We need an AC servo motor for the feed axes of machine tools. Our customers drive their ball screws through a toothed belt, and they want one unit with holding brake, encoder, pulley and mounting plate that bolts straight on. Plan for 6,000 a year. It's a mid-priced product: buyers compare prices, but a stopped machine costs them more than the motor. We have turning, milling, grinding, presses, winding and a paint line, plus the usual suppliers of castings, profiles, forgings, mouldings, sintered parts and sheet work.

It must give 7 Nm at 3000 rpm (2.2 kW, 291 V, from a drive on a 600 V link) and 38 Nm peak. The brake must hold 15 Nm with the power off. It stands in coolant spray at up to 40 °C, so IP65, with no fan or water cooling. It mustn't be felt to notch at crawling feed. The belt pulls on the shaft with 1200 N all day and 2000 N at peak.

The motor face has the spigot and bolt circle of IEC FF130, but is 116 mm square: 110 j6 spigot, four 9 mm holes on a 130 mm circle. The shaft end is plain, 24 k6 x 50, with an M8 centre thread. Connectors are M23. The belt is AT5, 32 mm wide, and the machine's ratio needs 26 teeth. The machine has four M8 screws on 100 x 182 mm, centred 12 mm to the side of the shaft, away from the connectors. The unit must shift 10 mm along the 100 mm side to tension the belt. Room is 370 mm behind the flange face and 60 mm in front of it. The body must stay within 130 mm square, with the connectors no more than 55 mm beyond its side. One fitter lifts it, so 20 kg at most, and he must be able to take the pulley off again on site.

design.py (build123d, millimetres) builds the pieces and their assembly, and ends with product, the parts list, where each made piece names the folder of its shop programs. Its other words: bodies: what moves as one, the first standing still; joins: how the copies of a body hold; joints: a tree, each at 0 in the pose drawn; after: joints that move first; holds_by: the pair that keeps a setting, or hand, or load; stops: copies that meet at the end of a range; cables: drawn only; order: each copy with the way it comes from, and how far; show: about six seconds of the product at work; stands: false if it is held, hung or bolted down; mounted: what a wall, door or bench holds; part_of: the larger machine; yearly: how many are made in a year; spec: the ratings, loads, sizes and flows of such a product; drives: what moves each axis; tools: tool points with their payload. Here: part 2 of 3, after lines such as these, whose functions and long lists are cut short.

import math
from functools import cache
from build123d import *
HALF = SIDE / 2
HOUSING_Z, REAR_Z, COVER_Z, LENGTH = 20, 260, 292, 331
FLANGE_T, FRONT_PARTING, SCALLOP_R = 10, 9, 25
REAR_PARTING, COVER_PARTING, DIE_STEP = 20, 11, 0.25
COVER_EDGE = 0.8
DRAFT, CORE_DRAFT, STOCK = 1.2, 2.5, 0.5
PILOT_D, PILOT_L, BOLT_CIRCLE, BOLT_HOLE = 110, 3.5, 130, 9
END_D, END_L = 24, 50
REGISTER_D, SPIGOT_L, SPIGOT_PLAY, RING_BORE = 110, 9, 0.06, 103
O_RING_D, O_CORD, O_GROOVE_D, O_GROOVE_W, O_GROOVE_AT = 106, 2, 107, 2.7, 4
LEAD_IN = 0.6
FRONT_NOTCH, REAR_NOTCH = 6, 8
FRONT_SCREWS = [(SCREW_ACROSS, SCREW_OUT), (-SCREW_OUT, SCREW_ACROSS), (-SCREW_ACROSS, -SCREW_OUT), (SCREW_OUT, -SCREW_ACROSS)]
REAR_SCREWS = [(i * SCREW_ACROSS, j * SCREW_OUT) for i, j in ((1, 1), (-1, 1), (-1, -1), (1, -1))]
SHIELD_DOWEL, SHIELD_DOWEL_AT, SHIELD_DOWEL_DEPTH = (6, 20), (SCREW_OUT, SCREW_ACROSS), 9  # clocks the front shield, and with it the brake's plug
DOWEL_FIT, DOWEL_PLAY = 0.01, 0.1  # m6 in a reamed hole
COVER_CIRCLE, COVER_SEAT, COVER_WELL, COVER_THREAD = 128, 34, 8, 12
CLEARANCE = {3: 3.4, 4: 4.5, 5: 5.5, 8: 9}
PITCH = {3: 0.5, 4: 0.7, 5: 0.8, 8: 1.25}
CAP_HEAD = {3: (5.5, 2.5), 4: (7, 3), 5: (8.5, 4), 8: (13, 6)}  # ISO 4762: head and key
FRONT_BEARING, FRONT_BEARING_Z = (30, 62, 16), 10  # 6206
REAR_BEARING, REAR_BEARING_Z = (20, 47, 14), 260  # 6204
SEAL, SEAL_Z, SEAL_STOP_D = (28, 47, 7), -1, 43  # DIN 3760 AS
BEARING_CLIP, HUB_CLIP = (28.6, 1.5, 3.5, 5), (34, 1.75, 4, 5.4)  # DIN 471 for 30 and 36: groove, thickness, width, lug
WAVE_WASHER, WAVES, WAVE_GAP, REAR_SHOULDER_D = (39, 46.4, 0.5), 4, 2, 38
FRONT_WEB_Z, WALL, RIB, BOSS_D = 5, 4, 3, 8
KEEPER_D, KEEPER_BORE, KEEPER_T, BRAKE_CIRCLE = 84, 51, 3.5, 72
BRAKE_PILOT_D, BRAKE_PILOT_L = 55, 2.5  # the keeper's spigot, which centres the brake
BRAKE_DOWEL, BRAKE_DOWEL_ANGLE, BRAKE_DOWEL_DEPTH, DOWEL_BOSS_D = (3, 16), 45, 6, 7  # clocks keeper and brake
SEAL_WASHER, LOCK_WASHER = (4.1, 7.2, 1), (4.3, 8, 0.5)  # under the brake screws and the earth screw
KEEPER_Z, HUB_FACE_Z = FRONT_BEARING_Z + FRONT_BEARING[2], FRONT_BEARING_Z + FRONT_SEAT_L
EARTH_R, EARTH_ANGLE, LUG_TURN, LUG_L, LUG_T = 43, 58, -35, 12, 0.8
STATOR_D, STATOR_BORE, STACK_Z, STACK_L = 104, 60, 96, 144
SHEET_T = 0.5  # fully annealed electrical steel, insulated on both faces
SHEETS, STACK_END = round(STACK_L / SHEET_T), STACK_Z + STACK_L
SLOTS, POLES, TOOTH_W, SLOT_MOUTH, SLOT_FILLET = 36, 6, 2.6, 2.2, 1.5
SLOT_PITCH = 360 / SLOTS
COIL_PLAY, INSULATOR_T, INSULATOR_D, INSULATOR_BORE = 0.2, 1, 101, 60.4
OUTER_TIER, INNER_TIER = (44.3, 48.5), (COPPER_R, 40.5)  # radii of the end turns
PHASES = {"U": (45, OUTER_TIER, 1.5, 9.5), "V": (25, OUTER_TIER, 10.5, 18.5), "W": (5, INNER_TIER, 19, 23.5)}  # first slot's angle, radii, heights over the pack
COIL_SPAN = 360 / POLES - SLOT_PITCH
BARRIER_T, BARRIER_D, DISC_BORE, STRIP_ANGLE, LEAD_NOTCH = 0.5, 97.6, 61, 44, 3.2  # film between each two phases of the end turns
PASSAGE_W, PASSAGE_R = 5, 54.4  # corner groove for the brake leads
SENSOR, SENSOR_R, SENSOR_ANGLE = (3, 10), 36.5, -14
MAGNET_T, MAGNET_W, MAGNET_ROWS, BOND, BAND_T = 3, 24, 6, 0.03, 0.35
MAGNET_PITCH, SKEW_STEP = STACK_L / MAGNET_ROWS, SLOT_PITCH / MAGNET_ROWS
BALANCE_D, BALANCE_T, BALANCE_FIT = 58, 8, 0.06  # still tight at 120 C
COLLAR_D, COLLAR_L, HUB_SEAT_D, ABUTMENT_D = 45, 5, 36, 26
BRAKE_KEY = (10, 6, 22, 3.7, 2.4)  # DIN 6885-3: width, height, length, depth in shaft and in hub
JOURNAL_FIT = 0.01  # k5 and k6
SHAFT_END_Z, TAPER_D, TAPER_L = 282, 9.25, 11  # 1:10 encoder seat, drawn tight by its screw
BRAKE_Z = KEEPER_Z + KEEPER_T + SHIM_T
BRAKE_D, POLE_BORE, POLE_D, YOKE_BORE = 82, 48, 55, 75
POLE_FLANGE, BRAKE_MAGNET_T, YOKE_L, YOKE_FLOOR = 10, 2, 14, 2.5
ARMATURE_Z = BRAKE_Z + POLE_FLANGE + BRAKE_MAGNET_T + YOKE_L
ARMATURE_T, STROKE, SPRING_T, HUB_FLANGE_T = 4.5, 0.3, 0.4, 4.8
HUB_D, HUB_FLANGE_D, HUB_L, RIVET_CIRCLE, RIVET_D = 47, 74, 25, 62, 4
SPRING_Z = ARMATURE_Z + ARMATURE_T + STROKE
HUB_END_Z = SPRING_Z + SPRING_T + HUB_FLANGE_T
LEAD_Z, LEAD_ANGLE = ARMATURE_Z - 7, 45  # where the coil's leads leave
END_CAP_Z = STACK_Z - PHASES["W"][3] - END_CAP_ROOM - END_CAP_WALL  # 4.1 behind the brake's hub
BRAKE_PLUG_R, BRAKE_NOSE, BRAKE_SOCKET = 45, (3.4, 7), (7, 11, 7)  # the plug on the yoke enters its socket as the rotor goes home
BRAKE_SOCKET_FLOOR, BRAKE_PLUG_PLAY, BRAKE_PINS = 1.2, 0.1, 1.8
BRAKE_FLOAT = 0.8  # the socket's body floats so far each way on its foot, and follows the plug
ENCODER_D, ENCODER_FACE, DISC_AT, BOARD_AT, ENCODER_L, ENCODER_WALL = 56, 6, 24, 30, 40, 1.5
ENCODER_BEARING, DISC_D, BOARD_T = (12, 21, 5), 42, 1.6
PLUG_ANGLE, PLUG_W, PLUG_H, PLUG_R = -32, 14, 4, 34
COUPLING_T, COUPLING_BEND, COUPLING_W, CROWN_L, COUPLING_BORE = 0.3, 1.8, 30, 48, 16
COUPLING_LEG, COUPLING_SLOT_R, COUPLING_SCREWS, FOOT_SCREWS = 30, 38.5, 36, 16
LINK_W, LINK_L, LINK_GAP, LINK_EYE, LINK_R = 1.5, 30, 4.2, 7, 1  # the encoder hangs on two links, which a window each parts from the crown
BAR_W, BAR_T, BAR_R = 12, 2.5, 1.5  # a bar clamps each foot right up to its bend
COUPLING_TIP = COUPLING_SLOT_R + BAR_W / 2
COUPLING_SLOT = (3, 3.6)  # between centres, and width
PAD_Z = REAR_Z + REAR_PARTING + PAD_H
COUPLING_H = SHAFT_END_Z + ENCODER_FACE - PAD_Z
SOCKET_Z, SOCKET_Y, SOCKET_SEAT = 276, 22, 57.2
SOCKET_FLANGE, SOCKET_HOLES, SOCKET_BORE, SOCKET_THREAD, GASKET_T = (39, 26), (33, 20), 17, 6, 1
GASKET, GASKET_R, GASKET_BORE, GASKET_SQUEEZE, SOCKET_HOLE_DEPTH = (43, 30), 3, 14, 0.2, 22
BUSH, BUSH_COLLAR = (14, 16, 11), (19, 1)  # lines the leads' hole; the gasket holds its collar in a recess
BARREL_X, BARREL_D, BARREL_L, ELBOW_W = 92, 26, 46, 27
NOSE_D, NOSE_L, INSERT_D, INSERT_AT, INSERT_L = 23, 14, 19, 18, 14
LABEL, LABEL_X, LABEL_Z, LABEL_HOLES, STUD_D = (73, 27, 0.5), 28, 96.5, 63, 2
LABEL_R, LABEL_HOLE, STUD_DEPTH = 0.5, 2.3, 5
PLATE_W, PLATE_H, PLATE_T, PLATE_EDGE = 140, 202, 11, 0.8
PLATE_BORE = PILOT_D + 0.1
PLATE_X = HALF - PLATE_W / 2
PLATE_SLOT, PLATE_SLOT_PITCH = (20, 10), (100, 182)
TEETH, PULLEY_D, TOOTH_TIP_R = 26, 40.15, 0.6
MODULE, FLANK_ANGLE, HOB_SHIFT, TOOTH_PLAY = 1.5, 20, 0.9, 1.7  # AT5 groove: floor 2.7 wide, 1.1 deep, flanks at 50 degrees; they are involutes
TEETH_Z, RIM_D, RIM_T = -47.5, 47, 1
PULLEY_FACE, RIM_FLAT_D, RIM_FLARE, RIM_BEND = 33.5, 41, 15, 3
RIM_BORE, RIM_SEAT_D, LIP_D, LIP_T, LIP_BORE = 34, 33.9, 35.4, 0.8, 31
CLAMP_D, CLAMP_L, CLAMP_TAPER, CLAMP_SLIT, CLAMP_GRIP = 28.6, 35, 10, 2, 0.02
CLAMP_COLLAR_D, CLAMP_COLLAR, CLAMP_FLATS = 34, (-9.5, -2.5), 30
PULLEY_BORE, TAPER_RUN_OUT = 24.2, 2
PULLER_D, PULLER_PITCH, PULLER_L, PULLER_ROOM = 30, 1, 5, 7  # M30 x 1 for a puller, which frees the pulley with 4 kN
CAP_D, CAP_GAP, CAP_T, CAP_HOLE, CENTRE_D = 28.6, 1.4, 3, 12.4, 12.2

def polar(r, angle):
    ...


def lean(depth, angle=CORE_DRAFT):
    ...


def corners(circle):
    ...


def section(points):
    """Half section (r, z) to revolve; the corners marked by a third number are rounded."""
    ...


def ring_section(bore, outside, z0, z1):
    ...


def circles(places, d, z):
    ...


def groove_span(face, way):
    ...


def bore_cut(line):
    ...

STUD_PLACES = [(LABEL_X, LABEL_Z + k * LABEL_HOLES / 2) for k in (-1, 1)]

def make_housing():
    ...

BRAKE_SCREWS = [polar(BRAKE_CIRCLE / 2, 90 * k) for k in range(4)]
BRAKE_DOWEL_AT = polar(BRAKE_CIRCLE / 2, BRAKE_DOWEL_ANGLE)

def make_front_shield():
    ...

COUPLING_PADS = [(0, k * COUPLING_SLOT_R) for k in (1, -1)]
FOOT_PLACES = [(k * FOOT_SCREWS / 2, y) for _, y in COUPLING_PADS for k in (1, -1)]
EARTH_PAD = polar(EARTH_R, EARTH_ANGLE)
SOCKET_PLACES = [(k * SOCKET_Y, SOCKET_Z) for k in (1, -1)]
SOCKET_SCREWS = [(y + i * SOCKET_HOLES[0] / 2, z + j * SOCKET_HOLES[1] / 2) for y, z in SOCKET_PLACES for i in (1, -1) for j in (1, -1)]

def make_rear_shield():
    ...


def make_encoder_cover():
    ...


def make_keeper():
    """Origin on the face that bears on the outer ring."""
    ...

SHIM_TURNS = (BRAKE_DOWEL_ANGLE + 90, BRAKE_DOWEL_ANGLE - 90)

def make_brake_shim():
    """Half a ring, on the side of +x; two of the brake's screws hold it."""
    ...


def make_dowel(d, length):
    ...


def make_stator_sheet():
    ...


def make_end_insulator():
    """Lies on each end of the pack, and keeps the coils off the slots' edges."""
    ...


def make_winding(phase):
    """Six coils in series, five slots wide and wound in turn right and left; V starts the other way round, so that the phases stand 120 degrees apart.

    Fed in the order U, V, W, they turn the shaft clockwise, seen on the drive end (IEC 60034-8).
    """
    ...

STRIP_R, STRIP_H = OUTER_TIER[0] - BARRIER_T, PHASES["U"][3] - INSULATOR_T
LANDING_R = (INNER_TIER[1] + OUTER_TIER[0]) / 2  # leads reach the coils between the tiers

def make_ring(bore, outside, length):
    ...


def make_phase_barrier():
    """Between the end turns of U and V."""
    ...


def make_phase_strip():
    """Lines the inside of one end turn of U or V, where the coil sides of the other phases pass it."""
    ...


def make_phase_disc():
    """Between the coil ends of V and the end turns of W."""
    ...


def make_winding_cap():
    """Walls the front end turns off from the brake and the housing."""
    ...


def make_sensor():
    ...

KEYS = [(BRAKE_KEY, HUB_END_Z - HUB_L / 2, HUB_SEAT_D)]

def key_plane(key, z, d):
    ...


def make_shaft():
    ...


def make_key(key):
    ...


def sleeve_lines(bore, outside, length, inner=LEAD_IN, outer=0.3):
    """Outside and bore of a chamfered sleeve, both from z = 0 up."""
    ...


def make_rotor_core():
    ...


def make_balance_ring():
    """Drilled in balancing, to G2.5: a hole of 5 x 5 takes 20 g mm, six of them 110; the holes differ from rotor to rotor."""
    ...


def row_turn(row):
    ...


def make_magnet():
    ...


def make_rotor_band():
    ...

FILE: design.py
# ================================================================ bearings and seals

def ball_track(size):
    """Radius of the balls' circle and of a ball."""
    return (size[0] + size[1]) / 4, 0.15 * (size[1] - size[0])


def make_inner_ring(size):
    track, ball = ball_track(size)
    with BuildPart() as ring:
        outside, inside = sleeve_lines(size[0], 2 * track - 1.2 * ball, size[2], 0.5, 0.1)
        revolve(section(outside + inside[::-1]), Axis.Z)
        with Locations((0, 0, size[2] / 2)):
            Torus(track, ball, mode=Mode.SUBTRACT)
    return ring.part


def make_outer_ring(size):
    """With its two shields; the row of balls is a ring."""
    (track, ball), w = ball_track(size), size[2]
    lip, land, r = track - 0.6 * ball + 0.05, track + 0.6 * ball, size[1] / 2
    with BuildPart() as ring:
        revolve(section([(land, 0), (r - 0.5, 0), (r, 0.5), (r, w - 0.5), (r - 0.5, w), (land, w), (land, w - 0.4), (lip, w - 0.4), (lip, w - 1.4), (land, w - 1.4),
                         (land, 1.4), (lip, 1.4), (lip, 0.4), (land, 0.4)]), Axis.Z)
        with Locations((0, 0, w / 2)):
            Torus(track, ball - 0.03)
    return ring.part


def make_circlip(size):
    groove, thickness, width, lug = size
    with BuildPart() as ring:
        with BuildSketch():
            with Locations((-0.2 * width, 0)):
                Circle(groove / 2 + 0.8 * width)
            with Locations(*[polar((groove + lug) / 2 - 0.1, a) for a in (-13, 13)]):
                Circle(lug / 2 + 0.1)
                Circle(1, mode=Mode.SUBTRACT)
            Circle(groove / 2, mode=Mode.SUBTRACT)
            Rectangle(groove, 0.1 * groove, align=(Align.MIN, Align.CENTER), mode=Mode.SUBTRACT)
        extrude(amount=thickness)
    return ring.part


def make_wave_washer():
    """It presses with 117 N; drawn 0.2 higher than its gap, not the whole 0.9."""
    bore, outside, strip = WAVE_WASHER
    rise = WAVE_GAP + 0.2 - strip
    with BuildLine() as rims:
        for r in (bore / 2, outside / 2):
            Spline([(*polar(r, a), rise * (1 - math.cos(math.radians(WAVES * a))) / 2) for a in range(0, 360, 9)], periodic=True)
    with BuildPart() as washer:
        add(Solid.extrude(Face.make_surface_from_curves(*rims.edges()), (0, 0, strip)))
    return washer.part


def make_lock_washer():
    """Its teeth are drawn flat."""
    with BuildPart() as washer:
        add(make_ring(*LOCK_WASHER))
        with PolarLocations(LOCK_WASHER[1] / 2, 11):
            Box(2, 0.5, 2, mode=Mode.SUBTRACT)
    return washer.part


def make_lip_seal():
    """Open side and sprung lip face outward (z = 0), against coolant; grease fills the room between it and the second lip."""
    shaft, seat, w = SEAL[0] / 2, SEAL[1] / 2 + 0.1, SEAL[2]
    with BuildPart() as seal:
        revolve(section([(seat - 1.8, 0), (seat, 0), (seat, w - 0.6), (seat - 0.4, w), (shaft + 1.2, w), (shaft - 0.05, w - 0.7), (shaft + 1.5, w - 1.4), (shaft + 1.3, 4.4), (shaft - 0.2, 3),
                         (shaft + 1, 1.8), (shaft + 2.6, 1.8), (shaft + 3, 3.2), (shaft + 2.4, 4), (shaft + 2.6, w - 1.8), (seat - 1.8, w - 1.8)]), Axis.Z)
    return seal.part


def make_o_ring():
    with BuildPart() as ring:
        Torus((O_GROOVE_D + REGISTER_D) / 4, O_CORD / 2)
    return ring.part


# ================================================================ brake, a bought unit

def make_brake_pole():
    length = ARMATURE_Z - BRAKE_Z
    with BuildPart() as pole:
        revolve(section([(POLE_BORE / 2, BRAKE_PILOT_L), (BRAKE_PILOT_D / 2, BRAKE_PILOT_L), (BRAKE_PILOT_D / 2, 0.3), (BRAKE_PILOT_D / 2 + 0.3, 0), (BRAKE_D / 2, 0), (BRAKE_D / 2, POLE_FLANGE),
                         (POLE_D / 2, POLE_FLANGE), (POLE_D / 2, length), (POLE_BORE / 2, length)]), Axis.Z)
        extrude(circles([BRAKE_DOWEL_AT], BRAKE_DOWEL[0] + 2 * DOWEL_PLAY, 0), POLE_FLANGE / 2, mode=Mode.SUBTRACT)
        with Locations(*BRAKE_SCREWS):
            Hole(4 / 2)
    return pole.part


def make_brake_magnet():
    return make_ring(POLE_D, BRAKE_D - 2, BRAKE_MAGNET_T)


def make_brake_yoke():
    with BuildPart() as yoke:
        revolve(section([(POLE_D / 2 + 1, 0), (BRAKE_D / 2, 0), (BRAKE_D / 2, YOKE_L), (YOKE_BORE / 2, YOKE_L), (YOKE_BORE / 2, YOKE_FLOOR), (POLE_D / 2 + 1, YOKE_FLOOR)]), Axis.Z)
        with Locations(Rot(0, 0, LEAD_ANGLE) * Location((BRAKE_D / 2, 0, LEAD_Z - ARMATURE_Z + YOKE_L), (0, 90, 0))):
            Hole(2.5, 5)
    return yoke.part


BRAKE_SOCKET_Z = END_CAP_Z - BRAKE_SOCKET[2]


def make_brake_plug():
    """Sits over the yoke's lead hole and reaches past the armature; one cut corner keys its nose. Origin on the axis, at the leads' station."""
    tip = END_CAP_Z - BRAKE_SOCKET_FLOOR - 0.6 - LEAD_Z
    with BuildPart() as plug:
        with BuildSketch(Plane.XY.offset(-5)):
            with Locations((BRAKE_PLUG_R - 1, 0)):
                Rectangle(BRAKE_SOCKET[0] + 2, BRAKE_SOCKET[1])
            Circle(BRAKE_D / 2, mode=Mode.SUBTRACT)
        extrude(amount=10)
        extrude(brake_nose(0), tip)
        chamfer(plug.edges().group_by(Axis.Z)[-1], 0.6)
    return plug.part


def brake_nose(play, z=0):
    with BuildSketch(Plane.XY.offset(z)) as nose:
        with Locations((BRAKE_PLUG_R, 0)):
            Rectangle(BRAKE_NOSE[0] + play, BRAKE_NOSE[1] + play)
        chamfer(nose.vertices().sort_by_distance((BRAKE_D, BRAKE_D, 0))[0], 1.5)
    return nose.sketch


def make_brake_socket():
    """Origin on the axis, at its mouth. The floating body is drawn centred on its foot and as one with it."""
    depth = BRAKE_SOCKET[2] - BRAKE_SOCKET_FLOOR
    with BuildPart() as socket:
        with BuildSketch():  # body
            with Locations((BRAKE_PLUG_R, 0)):
                Rectangle(BRAKE_SOCKET[0] - 2 * BRAKE_FLOAT, BRAKE_SOCKET[1] - 2 * BRAKE_FLOAT)
        extrude(amount=depth)
        with BuildSketch(Plane.XY.offset(depth)):  # foot
            with Locations((BRAKE_PLUG_R, 0)):
                Rectangle(*BRAKE_SOCKET[:2])
        extrude(amount=BRAKE_SOCKET_FLOOR)
        extrude(brake_nose(BRAKE_PLUG_PLAY), depth, mode=Mode.SUBTRACT)
        chamfer(socket.faces().sort_by(Axis.Z)[0].inner_wires()[0].edges(), 0.6)
    return socket.part


def make_brake_coil():
    return make_ring(POLE_D, YOKE_BORE, YOKE_L - YOKE_FLOOR - 1)


ARMATURE_RIVETS = [polar(RIVET_CIRCLE / 2, a) for a in (0, 120, 240)]
HUB_RIVETS = [polar(RIVET_CIRCLE / 2, a) for a in (60, 180, 300)]
RIVET_HEAD = (7, 1.2)


def make_brake_armature():
    """With its three rivets, whose heads lie behind the spring."""
    with BuildPart() as armature:
        revolve(ring_section(HUB_D + 0.1, BRAKE_D, 0, ARMATURE_T), Axis.Z)
        extrude(circles(HUB_RIVETS, RIVET_HEAD[0] + 1, ARMATURE_T), -2, mode=Mode.SUBTRACT)
        extrude(circles(ARMATURE_RIVETS, RIVET_D, ARMATURE_T), STROKE + SPRING_T)
        extrude(circles(ARMATURE_RIVETS, RIVET_HEAD[0], ARMATURE_T + STROKE + SPRING_T), RIVET_HEAD[1])
    return armature.part


def make_brake_spring():
    with BuildPart() as spring:
        revolve(ring_section(HUB_D + 4, HUB_FLANGE_D, 0, SPRING_T), Axis.Z)
        with Locations(*ARMATURE_RIVETS, *HUB_RIVETS):
            Hole(RIVET_D / 2 + 0.02)
    return spring.part


def make_brake_hub():
    """Origin on the flange's back; with the three rivets that hold the spring."""
    with BuildPart() as hub:
        revolve(section([(HUB_SEAT_D / 2, -HUB_L), (HUB_D / 2, -HUB_L), (HUB_D / 2, -HUB_FLANGE_T), (HUB_FLANGE_D / 2, -HUB_FLANGE_T), (HUB_FLANGE_D / 2, 0),
                         (HUB_SEAT_D / 2 + 0.5, 0), (HUB_SEAT_D / 2, -0.5)]), Axis.Z)
        with Locations(*ARMATURE_RIVETS):
            Hole(RIVET_HEAD[0] / 2 + 0.1)
        extrude(circles(HUB_RIVETS, RIVET_D, -HUB_FLANGE_T), -SPRING_T)
        extrude(circles(HUB_RIVETS, RIVET_HEAD[0], -HUB_FLANGE_T - SPRING_T), -RIVET_HEAD[1])
        with BuildSketch():
            Rectangle(HUB_SEAT_D / 2 + BRAKE_KEY[4], BRAKE_KEY[0], align=(Align.MIN, Align.CENTER))
        extrude(amount=-HUB_L, mode=Mode.SUBTRACT)
    return hub.part


# ================================================================ encoder, a bought unit, and its coupling

ENCODER_SCREWS = [(k * COUPLING_SCREWS / 2, 0) for k in (1, -1)]
PLUG_AT = BOARD_AT + BOARD_T + 3


def make_encoder_body():
    r, seat, face = ENCODER_D / 2, ENCODER_BEARING[1] / 2, ENCODER_FACE + 0.5
    with BuildPart() as body:
        revolve(section([(seat - 2, face), (r, face), (r, BOARD_AT), (r - ENCODER_WALL, BOARD_AT), (r - ENCODER_WALL, face + 6), (seat + 3, face + 6), (seat + 3, DISC_AT - 4),
                         (seat, DISC_AT - 4), (seat, face + 1.5), (seat - 2, face + 1.5)]), Axis.Z)
        extrude(circles(ENCODER_SCREWS, 8, face), -0.5)
        extrude(circles([(0, 18)], 7, face + 6), DISC_AT - face - 7)  # lamp and condenser
        with Locations(*[(x, y, ENCODER_FACE) for x, y in ENCODER_SCREWS]):
            Hole(3 / 2, 7)
    return body.part


def make_encoder_shaft():
    r, cone = ENCODER_BEARING[0] / 2, TAPER_D / 2
    with BuildPart() as shaft:
        revolve(section([(2.65, 2 - TAPER_L), (cone - (TAPER_L - 2) / 20, 2 - TAPER_L), (cone + 3 / 20, 3), (r, 3), (r, DISC_AT - 3), (10, DISC_AT - 3), (10, DISC_AT), (r, DISC_AT),
                         (r, DISC_AT + 1), (2.65, DISC_AT + 1)]), Axis.Z)
    return shaft.part


def make_encoder_bearing():
    return make_ring(ENCODER_BEARING[0] + 0.06, *ENCODER_BEARING[1:])


def make_code_disc():
    return make_ring(ENCODER_BEARING[0], DISC_D, 1)


def make_encoder_board():
    with BuildPart() as board:
        revolve(ring_section(12, ENCODER_D - ENCODER_WALL, 0, BOARD_T), Axis.Z)
        with BuildSketch():  # scanning chip
            with Locations((0, 18)):
                Rectangle(9, 7)
        extrude(amount=DISC_AT + 1.5 - BOARD_AT)
        with BuildSketch(Plane.XY.offset(BOARD_T)):  # amplifiers and line drivers
            with PolarLocations(17, 5, start_angle=40, angular_range=270):
                Rectangle(7, 5)
        extrude(amount=1.5)
        with BuildSketch(Plane.XY.offset(BOARD_T)):  # 14-pin header
            with PolarLocations(21, 1, start_angle=PLUG_ANGLE):
                Rectangle(9, PLUG_W + 2)
        extrude(amount=PLUG_H + 2)
        with Locations(Rot(0, 0, PLUG_ANGLE) * Pos(20, 0, PLUG_AT - BOARD_AT)):
            add(make_encoder_plug(PLUG_W - 0.04), mode=Mode.SUBTRACT)
    return board.part


def make_encoder_plug(width=PLUG_W):
    with BuildPart() as plug:
        with BuildSketch(Plane.YZ):
            Rectangle(width, PLUG_H)
            with Locations((3, PLUG_H / 2)):  # key
                Rectangle(2, 1)
        extrude(amount=PLUG_R - 20)
    return plug.part


def make_encoder_cap():
    r, h = ENCODER_D / 2, ENCODER_L - BOARD_AT
    with BuildPart() as cap:
        revolve(section([(r - ENCODER_WALL / 2, 0), (r, 0), (r, h, 1.5), (5, h), (5, h - 1), (r - ENCODER_WALL / 2, h - 1)]), Axis.Z)
        with Locations(Rot(0, 0, PLUG_ANGLE) * Pos(r, 0, PLUG_AT - BOARD_AT)):
            Box(10, PLUG_W + 3, PLUG_H + 2, mode=Mode.SUBTRACT)
    return cap.part


def coupling_strip(length, z=0):
    """A length of the flat strip, with the wider crown in its middle and an eye on each link."""
    with BuildSketch(Plane.XY.offset(z)) as strip:
        Rectangle(COUPLING_W, length)
        Rectangle(COUPLING_SCREWS + LINK_W, CROWN_L)
        with Locations(*ENCODER_SCREWS):
            Circle(LINK_EYE / 2)
        fillet(strip.vertices().filter_by(lambda v: abs(v.Y) < CROWN_L / 2 + LINK_R), LINK_R)
    return strip.sketch


def coupling_windows(z=0):
    with BuildSketch(Plane.XY.offset(z)) as windows:
        with GridLocations(COUPLING_SCREWS - LINK_W - LINK_GAP, 0, 2, 1):
            Rectangle(LINK_GAP, LINK_L)
        with Locations(*ENCODER_SCREWS):
            Circle(LINK_EYE / 2, mode=Mode.SUBTRACT)
        fillet(windows.vertices(), LINK_R)
    return windows.sketch


def make_encoder_coupling():
    """A hat of spring strip: its feet stand on z = 0, its crown carries the encoder. The legs give along y and the links along x; neither gives in twist."""
    t, r, leg, top = COUPLING_T, COUPLING_BEND, COUPLING_LEG, COUPLING_H
    with BuildPart() as coupling:
        with BuildSketch(Plane.YZ) as hat:
            half = [(COUPLING_TIP, 0), (COUPLING_TIP, t), (leg + t, t), (leg + t, top)]
            Polygon(*half, *[(-y, z) for y, z in half[::-1]], (-leg, 0), (-leg, top - t), (leg, top - t), (leg, 0), align=None)
            for y, z, size in ((leg + t, t, r), (leg, 0, r + t), (leg + t, top, r + t), (leg, top - t, r)):
                fillet([hat.vertices().sort_by_distance((k * y, z, 0))[0] for k in (1, -1)], size)
        extrude(amount=COUPLING_W / 2, both=True)
        extrude(coupling_strip(2 * (leg - r), top), -t)
        extrude(coupling_windows(top), -t, mode=Mode.SUBTRACT)
        with Locations((0, 0)):
            Hole(COUPLING_BORE / 2)
        with Locations(*ENCODER_SCREWS):
            Hole(CLEARANCE[3] / 2)
        with BuildSketch():  # slots in which the encoder is turned to the rotor's field
            with Locations(*FOOT_PLACES):
                SlotCenterToCenter(*COUPLING_SLOT)
        extrude(amount=t, mode=Mode.SUBTRACT)
    return coupling.part


def make_clamp_bar():
    with BuildPart() as bar:
        with BuildSketch():
            RectangleRounded(COUPLING_W, BAR_W, BAR_R)
            with GridLocations(FOOT_SCREWS, 0, 2, 1):
                Circle(CLEARANCE[3] / 2, mode=Mode.SUBTRACT)
        extrude(amount=BAR_T)
    return bar.part


# ================================================================ sockets; z stands out from the seat, -y runs to the drive end

SOCKET_X = SOCKET_SEAT + GASKET_T - GASKET_SQUEEZE
BARREL_H = BARREL_X - SOCKET_X
BASE_T, BASE_H, NECK = 3, 12, 21
POWER_PINS = {name: polar(5.5, a) for name, a in (("U", 120), ("V", 60), ("PE", 0), ("brake +", 300), ("brake -", 240), ("W", 180))}  # contacts 1 to 6 of the size 1 motor connector
SIGNAL_PINS = [polar(7, 30 * k) for k in range(12)] + [polar(3.2, 72 * k + 18) for k in range(5)]


def make_socket_gasket():
    with BuildPart() as gasket:
        with BuildSketch():
            RectangleRounded(*GASKET, GASKET_R)
            Circle(GASKET_BORE / 2, mode=Mode.SUBTRACT)
            with GridLocations(*SOCKET_HOLES, 2, 2):
                Circle(CLEARANCE[3] / 2, mode=Mode.SUBTRACT)
        extrude(amount=GASKET_T)
    return gasket.part


def make_lead_bush():
    (bore, outside, length), (collar, t) = BUSH, BUSH_COLLAR
    with BuildPart() as bush:
        revolve(section([(bore / 2, 0), (collar / 2, 0), (collar / 2, -t), (outside / 2, -t), (outside / 2, -length), (bore / 2, -length, 0.8)]), Axis.Z)
    return bush.part


def make_socket_base():
    with BuildPart() as base:
        with BuildSketch():
            RectangleRounded(*SOCKET_FLANGE, 3)
        extrude(amount=BASE_T)
        extrude(circles([(0, 0)], NECK, 0), BASE_H)
        with Locations((0, 0)):
            Hole(SOCKET_BORE / 2)
        with GridLocations(*SOCKET_HOLES, 2, 2):
            Hole(CLEARANCE[3] / 2)
    return base.part


def make_socket_elbow():
    shoulder, barrel = BARREL_L - NOSE_L, Plane.XZ.shift_origin((0, 0, BARREL_H))
    with BuildPart() as elbow:
        extrude(circles([(0, 0)], NECK + 3, BASE_H - 5), BARREL_H - BASE_H + 5)
        with BuildSketch(barrel.offset(3)):  # head
            RectangleRounded(ELBOW_W, ELBOW_W, 1.5)
        extrude(amount=-11)
        for d, start, end in ((BARREL_D - 2, -12.5, 0), (BARREL_D, 0, shoulder), (BARREL_D + 1, 15, 19), (BARREL_D + 1, shoulder - 3, shoulder), (NOSE_D, 0, BARREL_L)):
            with BuildSketch(barrel.offset(start)):
                Circle(d / 2)
            extrude(amount=end - start)
        with BuildSketch(barrel.offset(-SOCKET_BORE / 2)):
            Circle(SOCKET_BORE / 2 + 0.5)
        extrude(amount=BARREL_L, mode=Mode.SUBTRACT)
        with BuildSketch(barrel.offset(INSERT_AT)):
            Circle(INSERT_D / 2)
        extrude(amount=BARREL_L, mode=Mode.SUBTRACT)
        extrude(circles([(0, 0)], SOCKET_BORE - 0.2, 0), BARREL_H, mode=Mode.SUBTRACT)
        extrude(circles([(0, 0)], NECK, 0), BASE_H, mode=Mode.SUBTRACT)
    return elbow.part


def make_insert(pins, pin_d):
    """Contact carrier with its pins and coding key; z points to the mouth."""
    with BuildPart() as insert:
        Cylinder(INSERT_D / 2, INSERT_L, align=(Align.CENTER, Align.CENTER, Align.MIN))
        extrude(circles(pins, pin_d, INSERT_L), 9)
        with BuildSketch(Plane.XY.offset(INSERT_L)):
            with Locations((0, INSERT_D / 2 - 0.8)):
                Rectangle(2, 1.2)
        extrude(amount=11)
    return insert.part


def make_earth_lug():
    with BuildPart() as lug:
        with BuildSketch():
            Circle(4)
            Rectangle(8, 4, align=(Align.MIN, Align.CENTER))
            Circle(LOCK_WASHER[0] / 2, mode=Mode.SUBTRACT)
        extrude(amount=LUG_T)
        with BuildSketch(Plane.YZ.offset(LUG_L / 2)):
            with Locations((0, 2)):
                Circle(1.9)
        extrude(amount=LUG_L / 2)
    return lug.part


# ================================================================ rating plate, adapter plate and pulley

def make_rating_plate():
    with BuildPart() as plate:
        with BuildSketch():
            RectangleRounded(LABEL[0], LABEL[1], LABEL_R)
            with GridLocations(LABEL_HOLES, 0, 2, 1):
                Circle(LABEL_HOLE / 2, mode=Mode.SUBTRACT)
        extrude(amount=LABEL[2])
    return plate.part


def make_drive_stud():
    with BuildPart() as stud:
        with BuildSketch(Plane.XZ):
            with BuildLine():
                Polyline((0, 1.3), (0, -4), (STUD_D / 2 - 0.2, -4), (STUD_D / 2 + 0.005, -3.5), (STUD_D / 2 + 0.005, 0), (1.85, 0))
                RadiusArc((1.85, 0), (0, 1.3), -2)
            make_face()
        revolve(axis=Axis.Z)
    return stud.part


PLATE_SLOTS = [(PLATE_X + i * PLATE_SLOT_PITCH[0] / 2, j * PLATE_SLOT_PITCH[1] / 2) for i, j in ((1, 1), (-1, 1), (-1, -1), (1, -1))]


def make_adapter_plate():
    with BuildPart() as plate:
        with BuildSketch():
            with Locations((PLATE_X, 0)):
                Rectangle(PLATE_W, PLATE_H)
            with Locations(*PLATE_SLOTS):  # the plate is shifted in these to tension the belt
                SlotOverall(*PLATE_SLOT, mode=Mode.SUBTRACT)
        extrude(amount=-PLATE_T)
        chamfer([edge for face in plate.faces().filter_by(Plane.XY) for edge in face.edges()], PLATE_EDGE)
        with Locations((0, 0)):
            CounterSinkHole(PLATE_BORE / 2, PLATE_BORE / 2 + LEAD_IN, counter_sink_angle=90)
        with Locations(*corners(BOLT_CIRCLE)):
            Hole(8 / 2)
    return plate.part


PULLEY_Z, PULLEY_END_Z = TEETH_Z - RIM_T, TEETH_Z + PULLEY_FACE + RIM_T
CAP_SEAT_Z = PULLEY_Z + PULLER_ROOM


def on_taper(z, grip=0):
    return (CLAMP_D + grip + (z - CLAMP_COLLAR[0]) / CLAMP_TAPER) / 2, z


def pulley_lines(lip_d=LIP_D, lip_t=LIP_T):
    """Outside and bore from the free end to the motor's; the lips are rolled over the two rims."""
    a, b, lip, bore, start, end = TEETH_Z, TEETH_Z + PULLEY_FACE, LIP_BORE / 2, PULLEY_BORE / 2, PULLEY_Z, PULLEY_END_Z
    seat, floor, thread, core = RIM_SEAT_D / 2, -CLAMP_L - TAPER_RUN_OUT, PULLER_D / 2, (PULLER_D - PULLER_PITCH) / 2
    outside = [(lip_d / 2, start - lip_t), (lip_d / 2, start), (seat, start), (seat, a), (PULLEY_D / 2, a), (PULLEY_D / 2, b), (seat, b), (seat, end), (lip_d / 2, end), (lip_d / 2, end + lip_t)]
    front = [(lip, start - lip_t), (lip, start), (thread, start), (thread, start + PULLER_L), (core, start + PULLER_L), (core, CAP_SEAT_Z), (bore, CAP_SEAT_Z)]
    back = [(bore, floor), on_taper(floor), on_taper(end - 0.3), (on_taper(end - 0.3)[0] + 0.3, end), (lip, end), (lip, end + lip_t)]
    return outside, front, back


def half_gap(r):
    """Half the angle that a hobbed groove spans at a radius."""
    pitch_r, angle = MODULE * TEETH / 2, math.radians(FLANK_ANGLE)
    width, slope = MODULE * (math.pi / 2 - 2 * HOB_SHIFT * math.tan(angle)) + TOOTH_PLAY, math.acos(pitch_r * math.cos(angle) / r)
    return math.degrees(width / 2 / pitch_r - math.tan(angle) + angle + math.tan(slope) - slope)


def tooth_ring():
    """Involute flanks and round tips."""
    root, top = MODULE * (TEETH / 2 + HOB_SHIFT - 1.25), PULLEY_D / 2 + 0.3
    with BuildSketch() as gap:
        with BuildLine():
            for way in (1, -1):
                ThreePointArc(*[polar(r, way * half_gap(r)) for r in (root, (root + top) / 2, top)])
            for r in (root, top):
                ThreePointArc(*[polar(r, way * half_gap(r)) for way in (1, 0, -1)])
        make_face()
    with BuildSketch(Plane.XY.offset(TEETH_Z)) as teeth:
        Circle(PULLEY_D / 2)
        with PolarLocations(0, TEETH):
            add(gap.sketch, mode=Mode.SUBTRACT)
        fillet(teeth.vertices().filter_by(lambda v: math.hypot(v.X, v.Y) > PULLEY_D / 2 - 0.01), TOOTH_TIP_R)
    return teeth.sketch


def make_pulley(lip_d=LIP_D, lip_t=LIP_T):
    outside, front, back = pulley_lines(lip_d, lip_t)
    with BuildPart() as pulley:
        revolve(bore_cut([(r, z) for r, z in outside if r < PULLEY_D / 2]), Axis.Z)
        extrude(tooth_ring(), PULLEY_FACE)
        revolve(bore_cut(front + back), Axis.Z, mode=Mode.SUBTRACT)
    return pulley.part


def rim_faces(reach=0):
    """The belt's side and the outer side of a rim, from the bore to the edge; it flares toward +z. reach carries both on past the edge."""
    knee, flare = RIM_FLAT_D / 2, math.radians(RIM_FLARE)
    edge = (RIM_D / 2 + reach, lean(RIM_D / 2 + reach - knee, RIM_FLARE))
    return ([(RIM_BORE / 2, 0), (knee, 0, RIM_BEND + RIM_T), edge],
            [(RIM_BORE / 2, RIM_T), (knee - lean(RIM_T, RIM_FLARE / 2), RIM_T, RIM_BEND), (edge[0], edge[1] + RIM_T / math.cos(flare))])


def make_pulley_rim():
    belt_side, outer_side = rim_faces()
    with BuildPart() as rim:
        revolve(section(belt_side + outer_side[::-1]), Axis.Z)
    return rim.part


CLAMP_R = (END_D + JOURNAL_FIT - CLAMP_GRIP) / 2
CLAMP_CONE = [on_taper(-CLAMP_L, CLAMP_GRIP), on_taper(CLAMP_COLLAR[0], CLAMP_GRIP), (CLAMP_COLLAR_D / 2 - 0.3, CLAMP_COLLAR[0]), (CLAMP_COLLAR_D / 2, CLAMP_COLLAR[0] + 0.3)]
CLAMP_NECK = [(SEAL[0] / 2, 0), (SEAL[0] / 2, CLAMP_COLLAR[1]), (CLAMP_COLLAR_D / 2 - 0.3, CLAMP_COLLAR[1]), (CLAMP_COLLAR_D / 2, CLAMP_COLLAR[1] - 0.3)]
CLAMP_INSIDE = [(CLAMP_R + 0.3, 0), (CLAMP_R, -0.3), (CLAMP_R, -CLAMP_L)]


def make_pulley_clamp():
    with BuildPart() as clamp:
        revolve(section(CLAMP_CONE + CLAMP_NECK[::-1] + CLAMP_INSIDE), Axis.Z)
        with BuildSketch():  # slit, and flats for a thin spanner
            Rectangle(CLAMP_D, CLAMP_SLIT, align=(Align.MIN, Align.CENTER))
            with GridLocations(0, CLAMP_FLATS + 4, 1, 2):
                Rectangle(CLAMP_COLLAR_D, 4)
        extrude(amount=-CLAMP_L, mode=Mode.SUBTRACT)
    return clamp.part


CAP_Z = -END_L - CAP_GAP - CAP_T
CAP_L = CAP_SEAT_Z - CAP_Z
SINK_D = 17.92  # ISO 10642 M8
CAP_OUTSIDE = [(SINK_D / 2 + 1, 0), (CAP_D / 2, CAP_T / 2), (CAP_D / 2, CAP_L - 0.5), (CAP_D / 2 - 0.5, CAP_L)]
CAP_RECESS = [(PULLEY_BORE / 2, CAP_L), (PULLEY_BORE / 2, CAP_T + 0.8), (PULLEY_BORE / 2 - 0.8, CAP_T), (CAP_HOLE / 2, CAP_T)]
CAP_SINK = [(SINK_D / 2, 0), (CAP_HOLE / 2, (SINK_D - CAP_HOLE) / 2)]


def make_thrust_cap():
    with BuildPart() as cap:
        revolve(section(CAP_OUTSIDE + CAP_RECESS + CAP_SINK[::-1]), Axis.Z)
    return cap.part


# ================================================================ screws

@cache
def make_cap_screw(d, length):
    head, key = CAP_HEAD[d]
    tip = min(0.12 * d, 0.6)
    with BuildPart() as screw:
        revolve(bore_cut([(d / 2 - tip, -length), (d / 2, tip - length), (d / 2, 0), (head / 2, 0), (head / 2, 0.9 * d), (head / 2 - 0.09 * d, d)]), Axis.Z)
        with BuildSketch(Plane.XY.offset(d)):
            RegularPolygon(key / 2, 6, major_radius=False)
        extrude(amount=-0.55 * d, mode=Mode.SUBTRACT)
    return screw.part

def make_countersunk_screw(d, length):
    with BuildPart() as screw:
        revolve(bore_cut([(d / 2 - 0.6, -length), (d / 2, 0.6 - length), (d / 2, (d - SINK_D) / 2), (SINK_D / 2, 0)]), Axis.Z)
        with BuildSketch():
            RegularPolygon(2.5, 6, major_radius=False)
        extrude(amount=-3.5, mode=Mode.SUBTRACT)
    return screw.part



REST_Z = LENGTH - COVER_EDGE
TILT = math.degrees(math.atan2(PLATE_H / 2 - HALF + lean(REST_Z - COVER_Z - COVER_PARTING, DRAFT), REST_Z))
POSE = Pos(0, 0, PLATE_H / 2 * math.cos(math.radians(TILT))) * Rot(0, TILT, 0) * Plane.YZ.location
FLIP = Rot(180, 0, 0)


def at(z, x=0, y=0, turn=0):
    return POSE * Pos(x, y, z) * Rot(0, 0, turn)


def on_side(x, y, z):
    return POSE * Plane((x, y, z), x_dir=(0, 1, 0), z_dir=(1, 0, 0)).location


def on_top(x, z, height=0):
    return POSE * Plane((x, HALF + height, z), x_dir=(0, 0, 1), z_dir=(0, 1, 0)).location


def point(x, y, z):
    return [round(v, 3) for v in (POSE * Pos(x, y, z)).position]


def way(x, y, z):
    return [round(v, 6) for v in (POSE * Pos(Vector(x, y, z).normalized())).position - POSE.position]


O_RING_STATIONS = [sum(groove_span(*joint)) / 2 for joint in ((HOUSING_Z, 1), (REAR_Z, -1), (COVER_Z, 1))]
STRIP_PLACES = [(z, PHASES[phase][0] + COIL_SPAN / 2 + 360 / POLES * k) for phase in "UV" for z in (STACK_Z - PHASES[phase][3], STACK_END + PHASES[phase][3] - STRIP_H) for k in range(POLES)]


def on_tier(phase):
    """Stations of the two films that lie on a phase's end turns."""
    return STACK_Z - PHASES[phase][3] - BARRIER_T, STACK_END + PHASES[phase][3]


if __name__ == "__main__":
    sheet, insulator, barrier, magnet = make_stator_sheet(), make_end_insulator(), make_phase_barrier(), make_magnet()
    balance_ring, o_ring, rim, stud, encoder_bearing = make_balance_ring(), make_o_ring(), make_pulley_rim(), make_drive_stud(), make_encoder_bearing()
    bush, gasket, base, elbow, seal_washer = make_lead_bush(), make_socket_gasket(), make_socket_base(), make_socket_elbow(), make_ring(*SEAL_WASHER)
    core, strip, disc, shim, bar = make_rotor_core(), make_phase_strip(), make_phase_disc(), make_brake_shim(), make_clamp_bar()
    assembly = Compound(children=[
        at(HOUSING_Z) * make_housing(),  # Housing-1
        at(0) * make_front_shield(),  # Front shield-1
        at(REAR_Z) * make_rear_shield(),  # Rear shield-1
        at(COVER_Z) * make_encoder_cover(),  # Encoder cover-1
        *[at(z) * o_ring for z in O_RING_STATIONS],  # O-ring
        *[at(FRONT_NOTCH, x, y) * FLIP * make_cap_screw(5, 25) for x, y in FRONT_SCREWS],  # Front screw
        at(HOUSING_Z + SHIELD_DOWEL_DEPTH - SHIELD_DOWEL[1], *SHIELD_DOWEL_AT) * make_dowel(*SHIELD_DOWEL),  # Shield dowel-1
        *[at(COVER_Z - REAR_NOTCH, x, y) * make_cap_screw(5, 35) for x, y in REAR_SCREWS],  # Rear screw
        *[at(COVER_Z + COVER_SEAT, x, y) * make_cap_screw(4, 45) for x, y in corners(COVER_CIRCLE)],  # Cover screw
        *[at(STACK_Z + k * SHEET_T) * sheet for k in range(SHEETS)],  # Stator sheet
        *[at(z) * insulator for z in (STACK_Z - INSULATOR_T, STACK_END)],  # End insulator
        at(STACK_Z) * make_winding("U"),  # Winding U-1
        at(STACK_Z) * make_winding("V"),  # Winding V-1
        at(STACK_Z) * make_winding("W"),  # Winding W-1
        *[at(z) * barrier for z in on_tier("U")],  # Phase barrier
        *[at(z) * disc for z in on_tier("V")],  # Phase disc
        *[at(z, turn=turn) * strip for z, turn in STRIP_PLACES],  # Phase strip
        at(END_CAP_Z) * make_winding_cap(),  # Winding cap-1
        at(STACK_END + PHASES["W"][3], *polar(SENSOR_R, SENSOR_ANGLE), SENSOR_ANGLE) * make_sensor(),  # Temperature sensor-1
        at(0) * make_shaft(),  # Shaft-1
        POSE * key_plane(*KEYS[0]).location * make_key(BRAKE_KEY),  # Brake key-1
        *[at(STACK_Z + k * MAGNET_PITCH, turn=row_turn(k)) * core for k in range(MAGNET_ROWS)],  # Rotor core
        *[place * balance_ring for place in (at(STACK_Z - BALANCE_T), at(STACK_END + BALANCE_T) * FLIP)],  # Balance ring
        *[at(STACK_Z + k * MAGNET_PITCH, turn=360 / POLES * pole + row_turn(k)) * magnet for pole in range(POLES) for k in range(MAGNET_ROWS)],  # Magnet
        at(STACK_Z) * make_rotor_band(),  # Rotor band-1
        at(FRONT_BEARING_Z) * make_inner_ring(FRONT_BEARING),  # Front bearing inner ring-1
        at(FRONT_BEARING_Z) * make_outer_ring(FRONT_BEARING),  # Front bearing outer ring-1
        at(REAR_BEARING_Z) * make_inner_ring(REAR_BEARING),  # Rear bearing inner ring-1
        at(REAR_BEARING_Z) * make_outer_ring(REAR_BEARING),  # Rear bearing outer ring-1
        at(FRONT_BEARING_Z - BEARING_CLIP[1]) * make_circlip(BEARING_CLIP),  # Snap ring-1
        at(HUB_END_Z - HUB_L - HUB_CLIP[1]) * make_circlip(HUB_CLIP),  # Hub circlip-1
        at(REAR_BEARING_Z + REAR_BEARING[2]) * make_wave_washer(),  # Wave washer-1
        at(SEAL_Z) * make_lip_seal(),  # Lip seal-1
        at(KEEPER_Z) * make_keeper(),  # Keeper-1
        *[at(KEEPER_Z + KEEPER_T, turn=turn) * shim for turn in SHIM_TURNS],  # Brake shim
        at(HUB_FACE_Z - BRAKE_DOWEL_DEPTH, *BRAKE_DOWEL_AT) * make_dowel(*BRAKE_DOWEL),  # Brake dowel-1
        *[at(FRONT_WEB_Z, x, y) * FLIP * seal_washer for x, y in BRAKE_SCREWS],  # Sealing washer
        *[at(FRONT_WEB_Z - SEAL_WASHER[2], x, y) * FLIP * make_cap_screw(4, 35) for x, y in BRAKE_SCREWS],  # Brake screw
        at(BRAKE_Z) * make_brake_pole(),  # Brake pole-1
        at(BRAKE_Z + POLE_FLANGE) * make_brake_magnet(),  # Brake magnet-1
        at(ARMATURE_Z - YOKE_L) * make_brake_yoke(),  # Brake yoke-1
        at(ARMATURE_Z - YOKE_L + YOKE_FLOOR) * make_brake_coil(),  # Brake coil-1
        at(LEAD_Z, turn=LEAD_ANGLE) * make_brake_plug(),  # Brake plug-1
        at(BRAKE_SOCKET_Z, turn=LEAD_ANGLE) * make_brake_socket(),  # Brake socket-1
        at(ARMATURE_Z) * make_brake_armature(),  # Brake armature-1
        at(SPRING_Z) * make_brake_spring(),  # Brake spring-1
        at(HUB_END_Z) * make_brake_hub(),  # Brake hub-1
        at(SHAFT_END_Z) * make_encoder_body(),  # Encoder body-1
        at(SHAFT_END_Z) * make_encoder_shaft(),  # Encoder shaft-1
        *[at(SHAFT_END_Z + z) * encoder_bearing for z in (ENCODER_FACE + 2, DISC_AT - 4 - ENCODER_BEARING[2])],  # Encoder bearing
        at(SHAFT_END_Z + DISC_AT) * make_code_disc(),  # Code disc-1
        at(SHAFT_END_Z + BOARD_AT) * make_encoder_board(),  # Encoder board-1
        at(SHAFT_END_Z + BOARD_AT) * make_encoder_cap(),  # Encoder cap-1
        at(SHAFT_END_Z + PLUG_AT, *polar(20, PLUG_ANGLE), PLUG_ANGLE) * make_encoder_plug(),  # Encoder plug-1
        at(SHAFT_END_Z + DISC_AT + 1) * make_cap_screw(5, 50),  # Encoder screw-1
        at(PAD_Z) * make_encoder_coupling(),  # Encoder coupling-1
        *[at(PAD_Z + COUPLING_H - COUPLING_T, x, y) * FLIP * make_cap_screw(3, 6) for x, y in ENCODER_SCREWS],  # Coupling screw
        *[at(PAD_Z + COUPLING_T, x, y) * bar for x, y in COUPLING_PADS],  # Clamp bar
        *[at(PAD_Z + COUPLING_T + BAR_T, x, y) * make_cap_screw(3, 10) for x, y in FOOT_PLACES],  # Clamp screw
        at(PAD_Z, *EARTH_PAD, LUG_TURN) * make_earth_lug(),  # Earth lug-1
        at(PAD_Z + LUG_T, *EARTH_PAD) * make_lock_washer(),  # Lock washer-1
        at(PAD_Z + LUG_T + LOCK_WASHER[2], *EARTH_PAD) * make_cap_screw(4, 10),  # Earth screw-1
        *[on_side(SOCKET_SEAT, y, z) * bush for y, z in SOCKET_PLACES],  # Lead bush
        *[on_side(SOCKET_SEAT, y, z) * gasket for y, z in SOCKET_PLACES],  # Socket gasket
        *[on_side(SOCKET_X, y, z) * base for y, z in SOCKET_PLACES],  # Socket base
        *[on_side(SOCKET_X + BASE_T, y, z) * make_cap_screw(3, 8) for y, z in SOCKET_SCREWS],  # Socket screw
        *[on_side(SOCKET_X, y, z) * elbow for y, z in SOCKET_PLACES],  # Socket elbow
        at(SOCKET_Z - INSERT_AT, BARREL_X, SOCKET_Y) * FLIP * make_insert(list(POWER_PINS.values()), 2),  # Power insert-1
        at(SOCKET_Z - INSERT_AT, BARREL_X, -SOCKET_Y) * FLIP * make_insert(SIGNAL_PINS, 1),  # Signal insert-1
        on_top(LABEL_X, LABEL_Z) * make_rating_plate(),  # Rating plate-1
        *[on_top(x, z, LABEL[2]) * stud for x, z in STUD_PLACES],  # Drive stud
        at(0) * make_adapter_plate(),  # Adapter plate-1
        *[at(FLANGE_T, x, y) * make_cap_screw(8, 20) for x, y in corners(BOLT_CIRCLE)],  # Flange screw
        at(0) * make_pulley(),  # Pulley-1
        *[place * rim for place in (at(TEETH_Z) * FLIP, at(TEETH_Z + PULLEY_FACE))],  # Pulley rim
        at(0) * make_pulley_clamp(),  # Pulley clamp-1
        at(CAP_Z) * make_thrust_cap(),  # Thrust cap-1
        at(CAP_Z) * FLIP * make_countersunk_screw(8, 20),  # Pulley screw-1
    ])


# ================================================================ product

def copies(name, count):
    return [f"{name}-{k + 1}" for k in range(count)]


def made(folder, material, finish, **more):
    return {"folder": folder, "material": material, "finish": finish, **more}


def bought(name, material, finish, grams, **more):
    return {"bought": name, "material": material, "finish": finish, "grams": grams, **more}


def tapped(d, places, z0, z1):
    return [{"male": False, "d": d, "pitch": PITCH[d], "from": [x, y, z0], "to": [x, y, z1]} for x, y in places]


FORE, AFT, OUT, UP = way(0, 0, -1), way(0, 0, 1), way(1, 0, 0), way(0, 1, 0)


def put(names, side, travel):
    return {"put": [names] if isinstance(names, str) else names, "from": side, "travel": travel}


def wound(name):
    return {"put": [name], "in_place": "wound"}


PAINT = "#3d434b paint"  # anthracite
BRAKE = "permanent-magnet holding brake 24 V 18 W 15 Nm, field unit 82 x 26 with keyed plug"
SOCKET = "M23 x 1 angled socket shell with flange 39 x 26, IP67"
BRAKE_ROTOR = "armature unit with hub for the permanent-magnet holding brake, bore 36"
ENCODER = "optical sin/cos encoder 2048 lines 5 V 0.6 W, 56 x 40, taper shaft 9.25"
WIRE = "enamelled copper wire 2 x 0.8 class F, 96 turns, 291 V 6.1 A, in aramid slot liners with wedges"
SHEET_COPIES, MAGNETS = copies("Stator sheet", SHEETS), copies("Magnet", POLES * MAGNET_ROWS)
BRAKE_FIELD = ["Brake pole-1", "Brake magnet-1", "Brake yoke-1", "Brake coil-1", "Brake plug-1"]
CORES, STRIPS = copies("Rotor core", MAGNET_ROWS), copies("Phase strip", len(STRIP_PLACES))
U_STRIPS, V_STRIPS = STRIPS[:2 * POLES], STRIPS[2 * POLES:]
FRONT_RINGS, SHELLS = ["Front bearing inner ring-1", "Front bearing outer ring-1"], copies("Socket base", 2) + copies("Socket elbow", 2)
ENCODER_PARTS = ["Encoder body-1", "Encoder shaft-1", *copies("Encoder bearing", 2), "Code disc-1", "Encoder board-1", "Encoder cap-1"]


BELT_POINT = point(0, 0, TEETH_Z + PULLEY_FACE / 2)
LUG_MOUTH = (*(a + b for a, b in zip(EARTH_PAD, polar(LUG_L, LUG_TURN))), PAD_Z + 2)
AHEAD, BACK, INWARD = (0, 0, -1), (0, 0, 1), (-1, 0, 0)
BUSH_END = SOCKET_SEAT - BUSH[2] + 2  # where the bush's rounded mouth lets the leads turn


def cable(d, colour, *stations):
    return {"d": d, "finish": f"{colour} plastic", "through": [["frame", point(*place), way(*heading)] for place, heading in stations]}


def round_about(r, angle, z, across=0):
    (x, y), (u, v) = polar(r, angle), polar(across, angle + 90)
    return x + u, y + v, z


def from_pin(pin, y, bend=7.5, draw=0.88):
    """From a contact's crimp, round the elbow and in through the shield's wall."""
    u, v = pin[0] * draw, y - pin[1] * draw
    return [((BARREL_X + pin[0], y - pin[1], SOCKET_Z - INSERT_AT), BACK), ((BARREL_X + u, v, SOCKET_Z + u - bend), BACK),
            ((BARREL_X + u - bend, v, SOCKET_Z + u), INWARD), ((BUSH_END, v, SOCKET_Z + u), INWARD)]


def coil_top(phase, angle=None, r=None):
    """U's leads come down to a coil side through a notch of the phase disc; V's land on its end turns."""
    r = r or (sum(OUTER_TIER) / 2 if phase == "V" else LANDING_R)
    return round_about(r, PHASES[phase][0] if angle is None else angle, STACK_END + PHASES[phase][3])


def clockwise(angle, rise=0):
    return (*polar(1, angle - 90), rise)


def brake_lead(pin, side, colour):
    """From the power socket along the housing's corner groove to the socket on the winding cap."""
    groove, gap, inward = (STATOR_D / 2 + PASSAGE_R) / 2, (OUTER_TIER[1] + RING_BORE / 2) / 2, (*polar(-1, LEAD_ANGLE), 0)
    entry, bend = END_CAP_Z - 2, groove - BRAKE_PLUG_R - BRAKE_SOCKET[0] / 2 + BRAKE_FLOAT
    run = [(gap - 1, REAR_Z + 4, AHEAD), (gap, STACK_END + 12, AHEAD), (groove, STACK_END + 1, AHEAD), (groove, entry + bend, AHEAD), (groove - bend, entry, inward)]
    return cable(1.4, colour, *from_pin(POWER_PINS[pin], SOCKET_Y), *[(round_about(r, LEAD_ANGLE, z, side * BRAKE_PINS / 2), heading) for r, z, heading in run])


def coil_lead(side, colour):
    """From the brake's plug through the yoke to the coil."""
    return cable(1.4, colour, *[(round_about(r, LEAD_ANGLE, LEAD_Z, side * BRAKE_PINS / 2), (*polar(-1, LEAD_ANGLE), 0)) for r in (BRAKE_D / 2, YOKE_BORE / 2)])


def sensor_lead(pin, across, colour):
    end = round_about(SENSOR_R + across, SENSOR_ANGLE, STACK_END + PHASES["W"][3] + SENSOR[0] / 2, -SENSOR[1] / 2)
    return cable(1, colour, *from_pin(SIGNAL_PINS[pin], -SOCKET_Y, draw=0.8), (end, (*polar(1, SENSOR_ANGLE + 90), 0)))


def star_link(phase, z):
    """From the last coil of a phase to the last coil of W, where the three are welded together."""
    start, star = (PHASES[name][0] - 360 / POLES for name in (phase, "W"))
    bends = [start - 1.1 * SLOT_PITCH, star + 3]
    rise = [(round_about(LANDING_R, start, STACK_END + PHASES["V"][3] - 1), BACK)] if phase == "U" else []
    first = (coil_top(phase, start), BACK if rise else clockwise(start, 2.5))
    return cable(1.6, "white", first, *rise, *[(round_about(LANDING_R, a, STACK_END + z), clockwise(a)) for a in bends])


product = {
    "name": "AC servo motor 1FT6064 with adapter plate and pulley",
    "yearly": 6000,
    "part_of": "feed axis of a machine tool",
    "pieces": {
        "Housing": made("housing", "aluminium 6063-T6", PAINT),
        "Front shield": made("front_shield", "aluminium A380", PAINT),
        "Rear shield": made("rear_shield", "aluminium A380", PAINT),
        "Encoder cover": made("encoder_cover", "aluminium A380", PAINT),
        "Stator sheet": made("stator_sheet", "electrical steel M400-50A", "steel"),
        "End insulator": made("end_insulator", "PET", "#e9e0c4 plastic"),
        "Phase barrier": made("phase_barrier", "PET", "white plastic"),
        "Phase disc": made("phase_disc", "PET", "white plastic"),
        "Phase strip": made("phase_strip", "PET", "white plastic"),
        "Winding cap": made("winding_cap", "PPS-GF40", "#8a6a3a plastic"),
        "Shaft": made("shaft", "steel C45", "steel"),
        "Rotor core": made("rotor_core", "sintered steel", "steel"),
        "Balance ring": made("balance_ring", "brass C360", "brass"),
        "Keeper": made("keeper", "aluminium 6061-T6", "aluminium"),
        "Brake shim": made("brake_shim", "steel DC01", "steel"),
        "Encoder coupling": made("encoder_coupling", "stainless spring steel 301", "stainless steel", flexible=True),
        "Clamp bar": made("clamp_bar", "steel DC01", "zinc steel"),
        "Socket gasket": made("socket_gasket", "rubber NBR", "black rubber"),
        "Rating plate": made("rating_plate", "stainless steel 304", "stainless steel"),
        "Adapter plate": made("adapter_plate", "mild steel S235", "blackened steel"),
        "Pulley": made("pulley", "steel C45", "blackened steel", set=True),
        "Pulley rim": made("pulley_rim", "steel DC01", "blackened steel"),
        "Pulley clamp": made("pulley_clamp", "steel C45", "steel"),
        "Thrust cap": made("thrust_cap", "alloy steel 42CrMo4", "blackened steel"),
        **{f"Winding {name}": bought(f"phase {name}: {WIRE}", "copper", "copper", 395) for name in PHASES},
        "Temperature sensor": bought("temperature sensor KTY84-130 in a sleeve, 2 mA", "silicone", "white plastic", 1),
        "Magnet": bought("NdFeB arc magnet N38SH 24 x 23.8 x 3, radially oriented, nickel plated, delivered unmagnetised", "NdFeB", "nickel", 13.3),
        "Rotor band": bought("aramid cord band soaked in epoxy, 0.35 thick", "aramid fabric", "#c9b458 plastic", 13),
        "Brake key": bought("parallel key DIN 6885-3 A 10 x 6 x 22", "steel C45", "steel", 9),
        "Front bearing inner ring": bought("ball bearing 6206-2Z C3 30 x 62 x 16", "bearing steel 100Cr6", "steel", 70),
        "Front bearing outer ring": bought("ball bearing 6206-2Z C3 30 x 62 x 16", "bearing steel 100Cr6", "steel", 130),
        "Rear bearing inner ring": bought("ball bearing 6204-2Z 20 x 47 x 14", "bearing steel 100Cr6", "steel", 36),
        "Rear bearing outer ring": bought("ball bearing 6204-2Z 20 x 47 x 14", "bearing steel 100Cr6", "steel", 70),
        "Snap ring": bought("circlip DIN 471 30 x 1.5", "spring steel", "blackened steel", 3.3, flexible=True),
        "Hub circlip": bought("circlip DIN 471 36 x 1.75", "spring steel", "blackened steel", 5, flexible=True),
        "Wave washer": bought("wave washer 39 x 46.4 x 0.5 for bearing 6204, four waves, free height 2.9", "spring steel", "blackened steel", 2, flexible=True),
        "Sealing washer": bought("bonded seal M4 4.1 x 7.2 x 1, FKM lip", "steel", "zinc steel", 0.2),  # drawn as one ring with its lip
        "Lock washer": bought("serrated lock washer DIN 6798 A 4.3", "spring steel", "zinc steel", 0.1),
        "Lip seal": bought("radial shaft seal DIN 3760 AS 28 x 47 x 7 FKM, two lips, grease filled, stainless spring", "rubber FKM", "#5a3a2a rubber", 14),
        "O-ring": bought(f"O-ring {O_RING_D} x {O_CORD} FKM", "rubber FKM", "black rubber", 2),
        "Brake pole": bought(BRAKE, "steel", "zinc steel", 300, threads=tapped(4, BRAKE_SCREWS, 0, POLE_FLANGE)),
        "Brake magnet": bought(BRAKE, "NdFeB", "nickel", 40),
        "Brake yoke": bought(BRAKE, "steel", "zinc steel", 130),
        "Brake coil": bought(BRAKE, "copper", "copper", 110),
        "Brake plug": bought(BRAKE, "PBT-GF30 V0", "black plastic", 2),
        "Brake socket": bought(f"keyed 2-pole blind-mate crimp socket with lead-in, floating {BRAKE_FLOAT} each way on its foot, 60 V 3 A", "PBT-GF30 V0", "white plastic", 1),
        "Brake armature": bought(BRAKE_ROTOR, "steel", "steel", 125),
        "Brake spring": bought(BRAKE_ROTOR, "spring steel", "blackened steel", 7, flexible=True),
        "Brake hub": bought(BRAKE_ROTOR, "steel", "steel", 225),
        "Encoder body": bought(ENCODER, "aluminium", "aluminium", 55, threads=tapped(3, ENCODER_SCREWS, ENCODER_FACE, ENCODER_FACE + 6.5)),
        "Encoder shaft": bought(ENCODER, "stainless steel 303", "stainless steel", 25),
        "Encoder bearing": bought(ENCODER, "bearing steel 100Cr6", "steel", 6),
        "Code disc": bought(ENCODER, "glass", "clear", 3),
        "Encoder board": bought(ENCODER, "FR4", "#1f6b3a plastic", 12),
        "Encoder cap": bought(ENCODER, "aluminium", "aluminium", 10),
        "Encoder plug": bought("keyed 14-pin board plug", "PBT-GF30", "white plastic", 2),
        "Lead bush": bought("insulating shoulder bush 14 x 16 x 11, collar 19 x 1", "PA6", "white plastic", 0.7),
        "Socket base": bought(SOCKET, "zinc", PAINT, 24),
        "Socket elbow": bought(SOCKET, "zinc", PAINT, 75, hosted=True,  # its thread takes the plug of the machine's cable
                               threads=[{"male": True, "d": NOSE_D, "pitch": 1, "from": [0, NOSE_L - BARREL_L, BARREL_H], "to": [0, -BARREL_L, BARREL_H]}]),
        "Power insert": bought("M23 power socket insert, 6 pins, 630 V 30 A", "PBT-GF30 V0", "#d9621e plastic", 12),
        "Signal insert": bought("M23 signal socket insert, 17 pins, 60 V 7 A", "PBT-GF30 V0", "#2f8f4e plastic", 9),
        "Earth lug": bought("ring terminal M4 for 1.5 mm2, earth", "copper", "tin", 1),
        "Drive stud": bought("round-head grooved pin ISO 8746 2 x 4", "stainless steel 304", "stainless steel", 0.2),
        "Shield dowel": {"bought": "ISO2338 6x20"},
        "Brake dowel": {"bought": "ISO2338 3x16"},
        # Every screw but the earth screw and the pulley's goes in with threadlocker.
        "Front screw": {"bought": "ISO4762 M5x25", "finish": PAINT},
        "Rear screw": {"bought": "ISO4762 M5x35", "finish": PAINT},
        "Cover screw": {"bought": "ISO4762 M4x45", "finish": "blackened steel"},
        "Brake screw": {"bought": "ISO4762 M4x35"},
        "Encoder screw": {"bought": "ISO4762 M5x50"},
        "Coupling screw": {"bought": "ISO4762 M3x6"},
        "Clamp screw": {"bought": "ISO4762 M3x10"},
        "Earth screw": {"bought": "ISO4762 M4x10"},
        "Socket screw": {"bought": "ISO4762 M3x8"},
        "Flange screw": {"bought": "ISO4762 M8x20", "finish": "blackened steel"},
        "Pulley screw": {"bought": "ISO10642 M8x20", "finish": "blackened steel"},
    },
    "bodies": {
        "frame": ["Housing-1"],
        "rotor": ["Shaft-1", "Brake key-1", *CORES, *copies("Balance ring", 2), *MAGNETS, "Rotor band-1", "Front bearing inner ring-1", "Rear bearing inner ring-1",
                  "Snap ring-1", "Hub circlip-1", "Brake hub-1", "Brake spring-1", "Encoder shaft-1", "Code disc-1", "Encoder screw-1", "Pulley-1", *copies("Pulley rim", 2),
                  "Pulley clamp-1", "Thrust cap-1", "Pulley screw-1"],
        "armature": ["Brake armature-1"],
    },
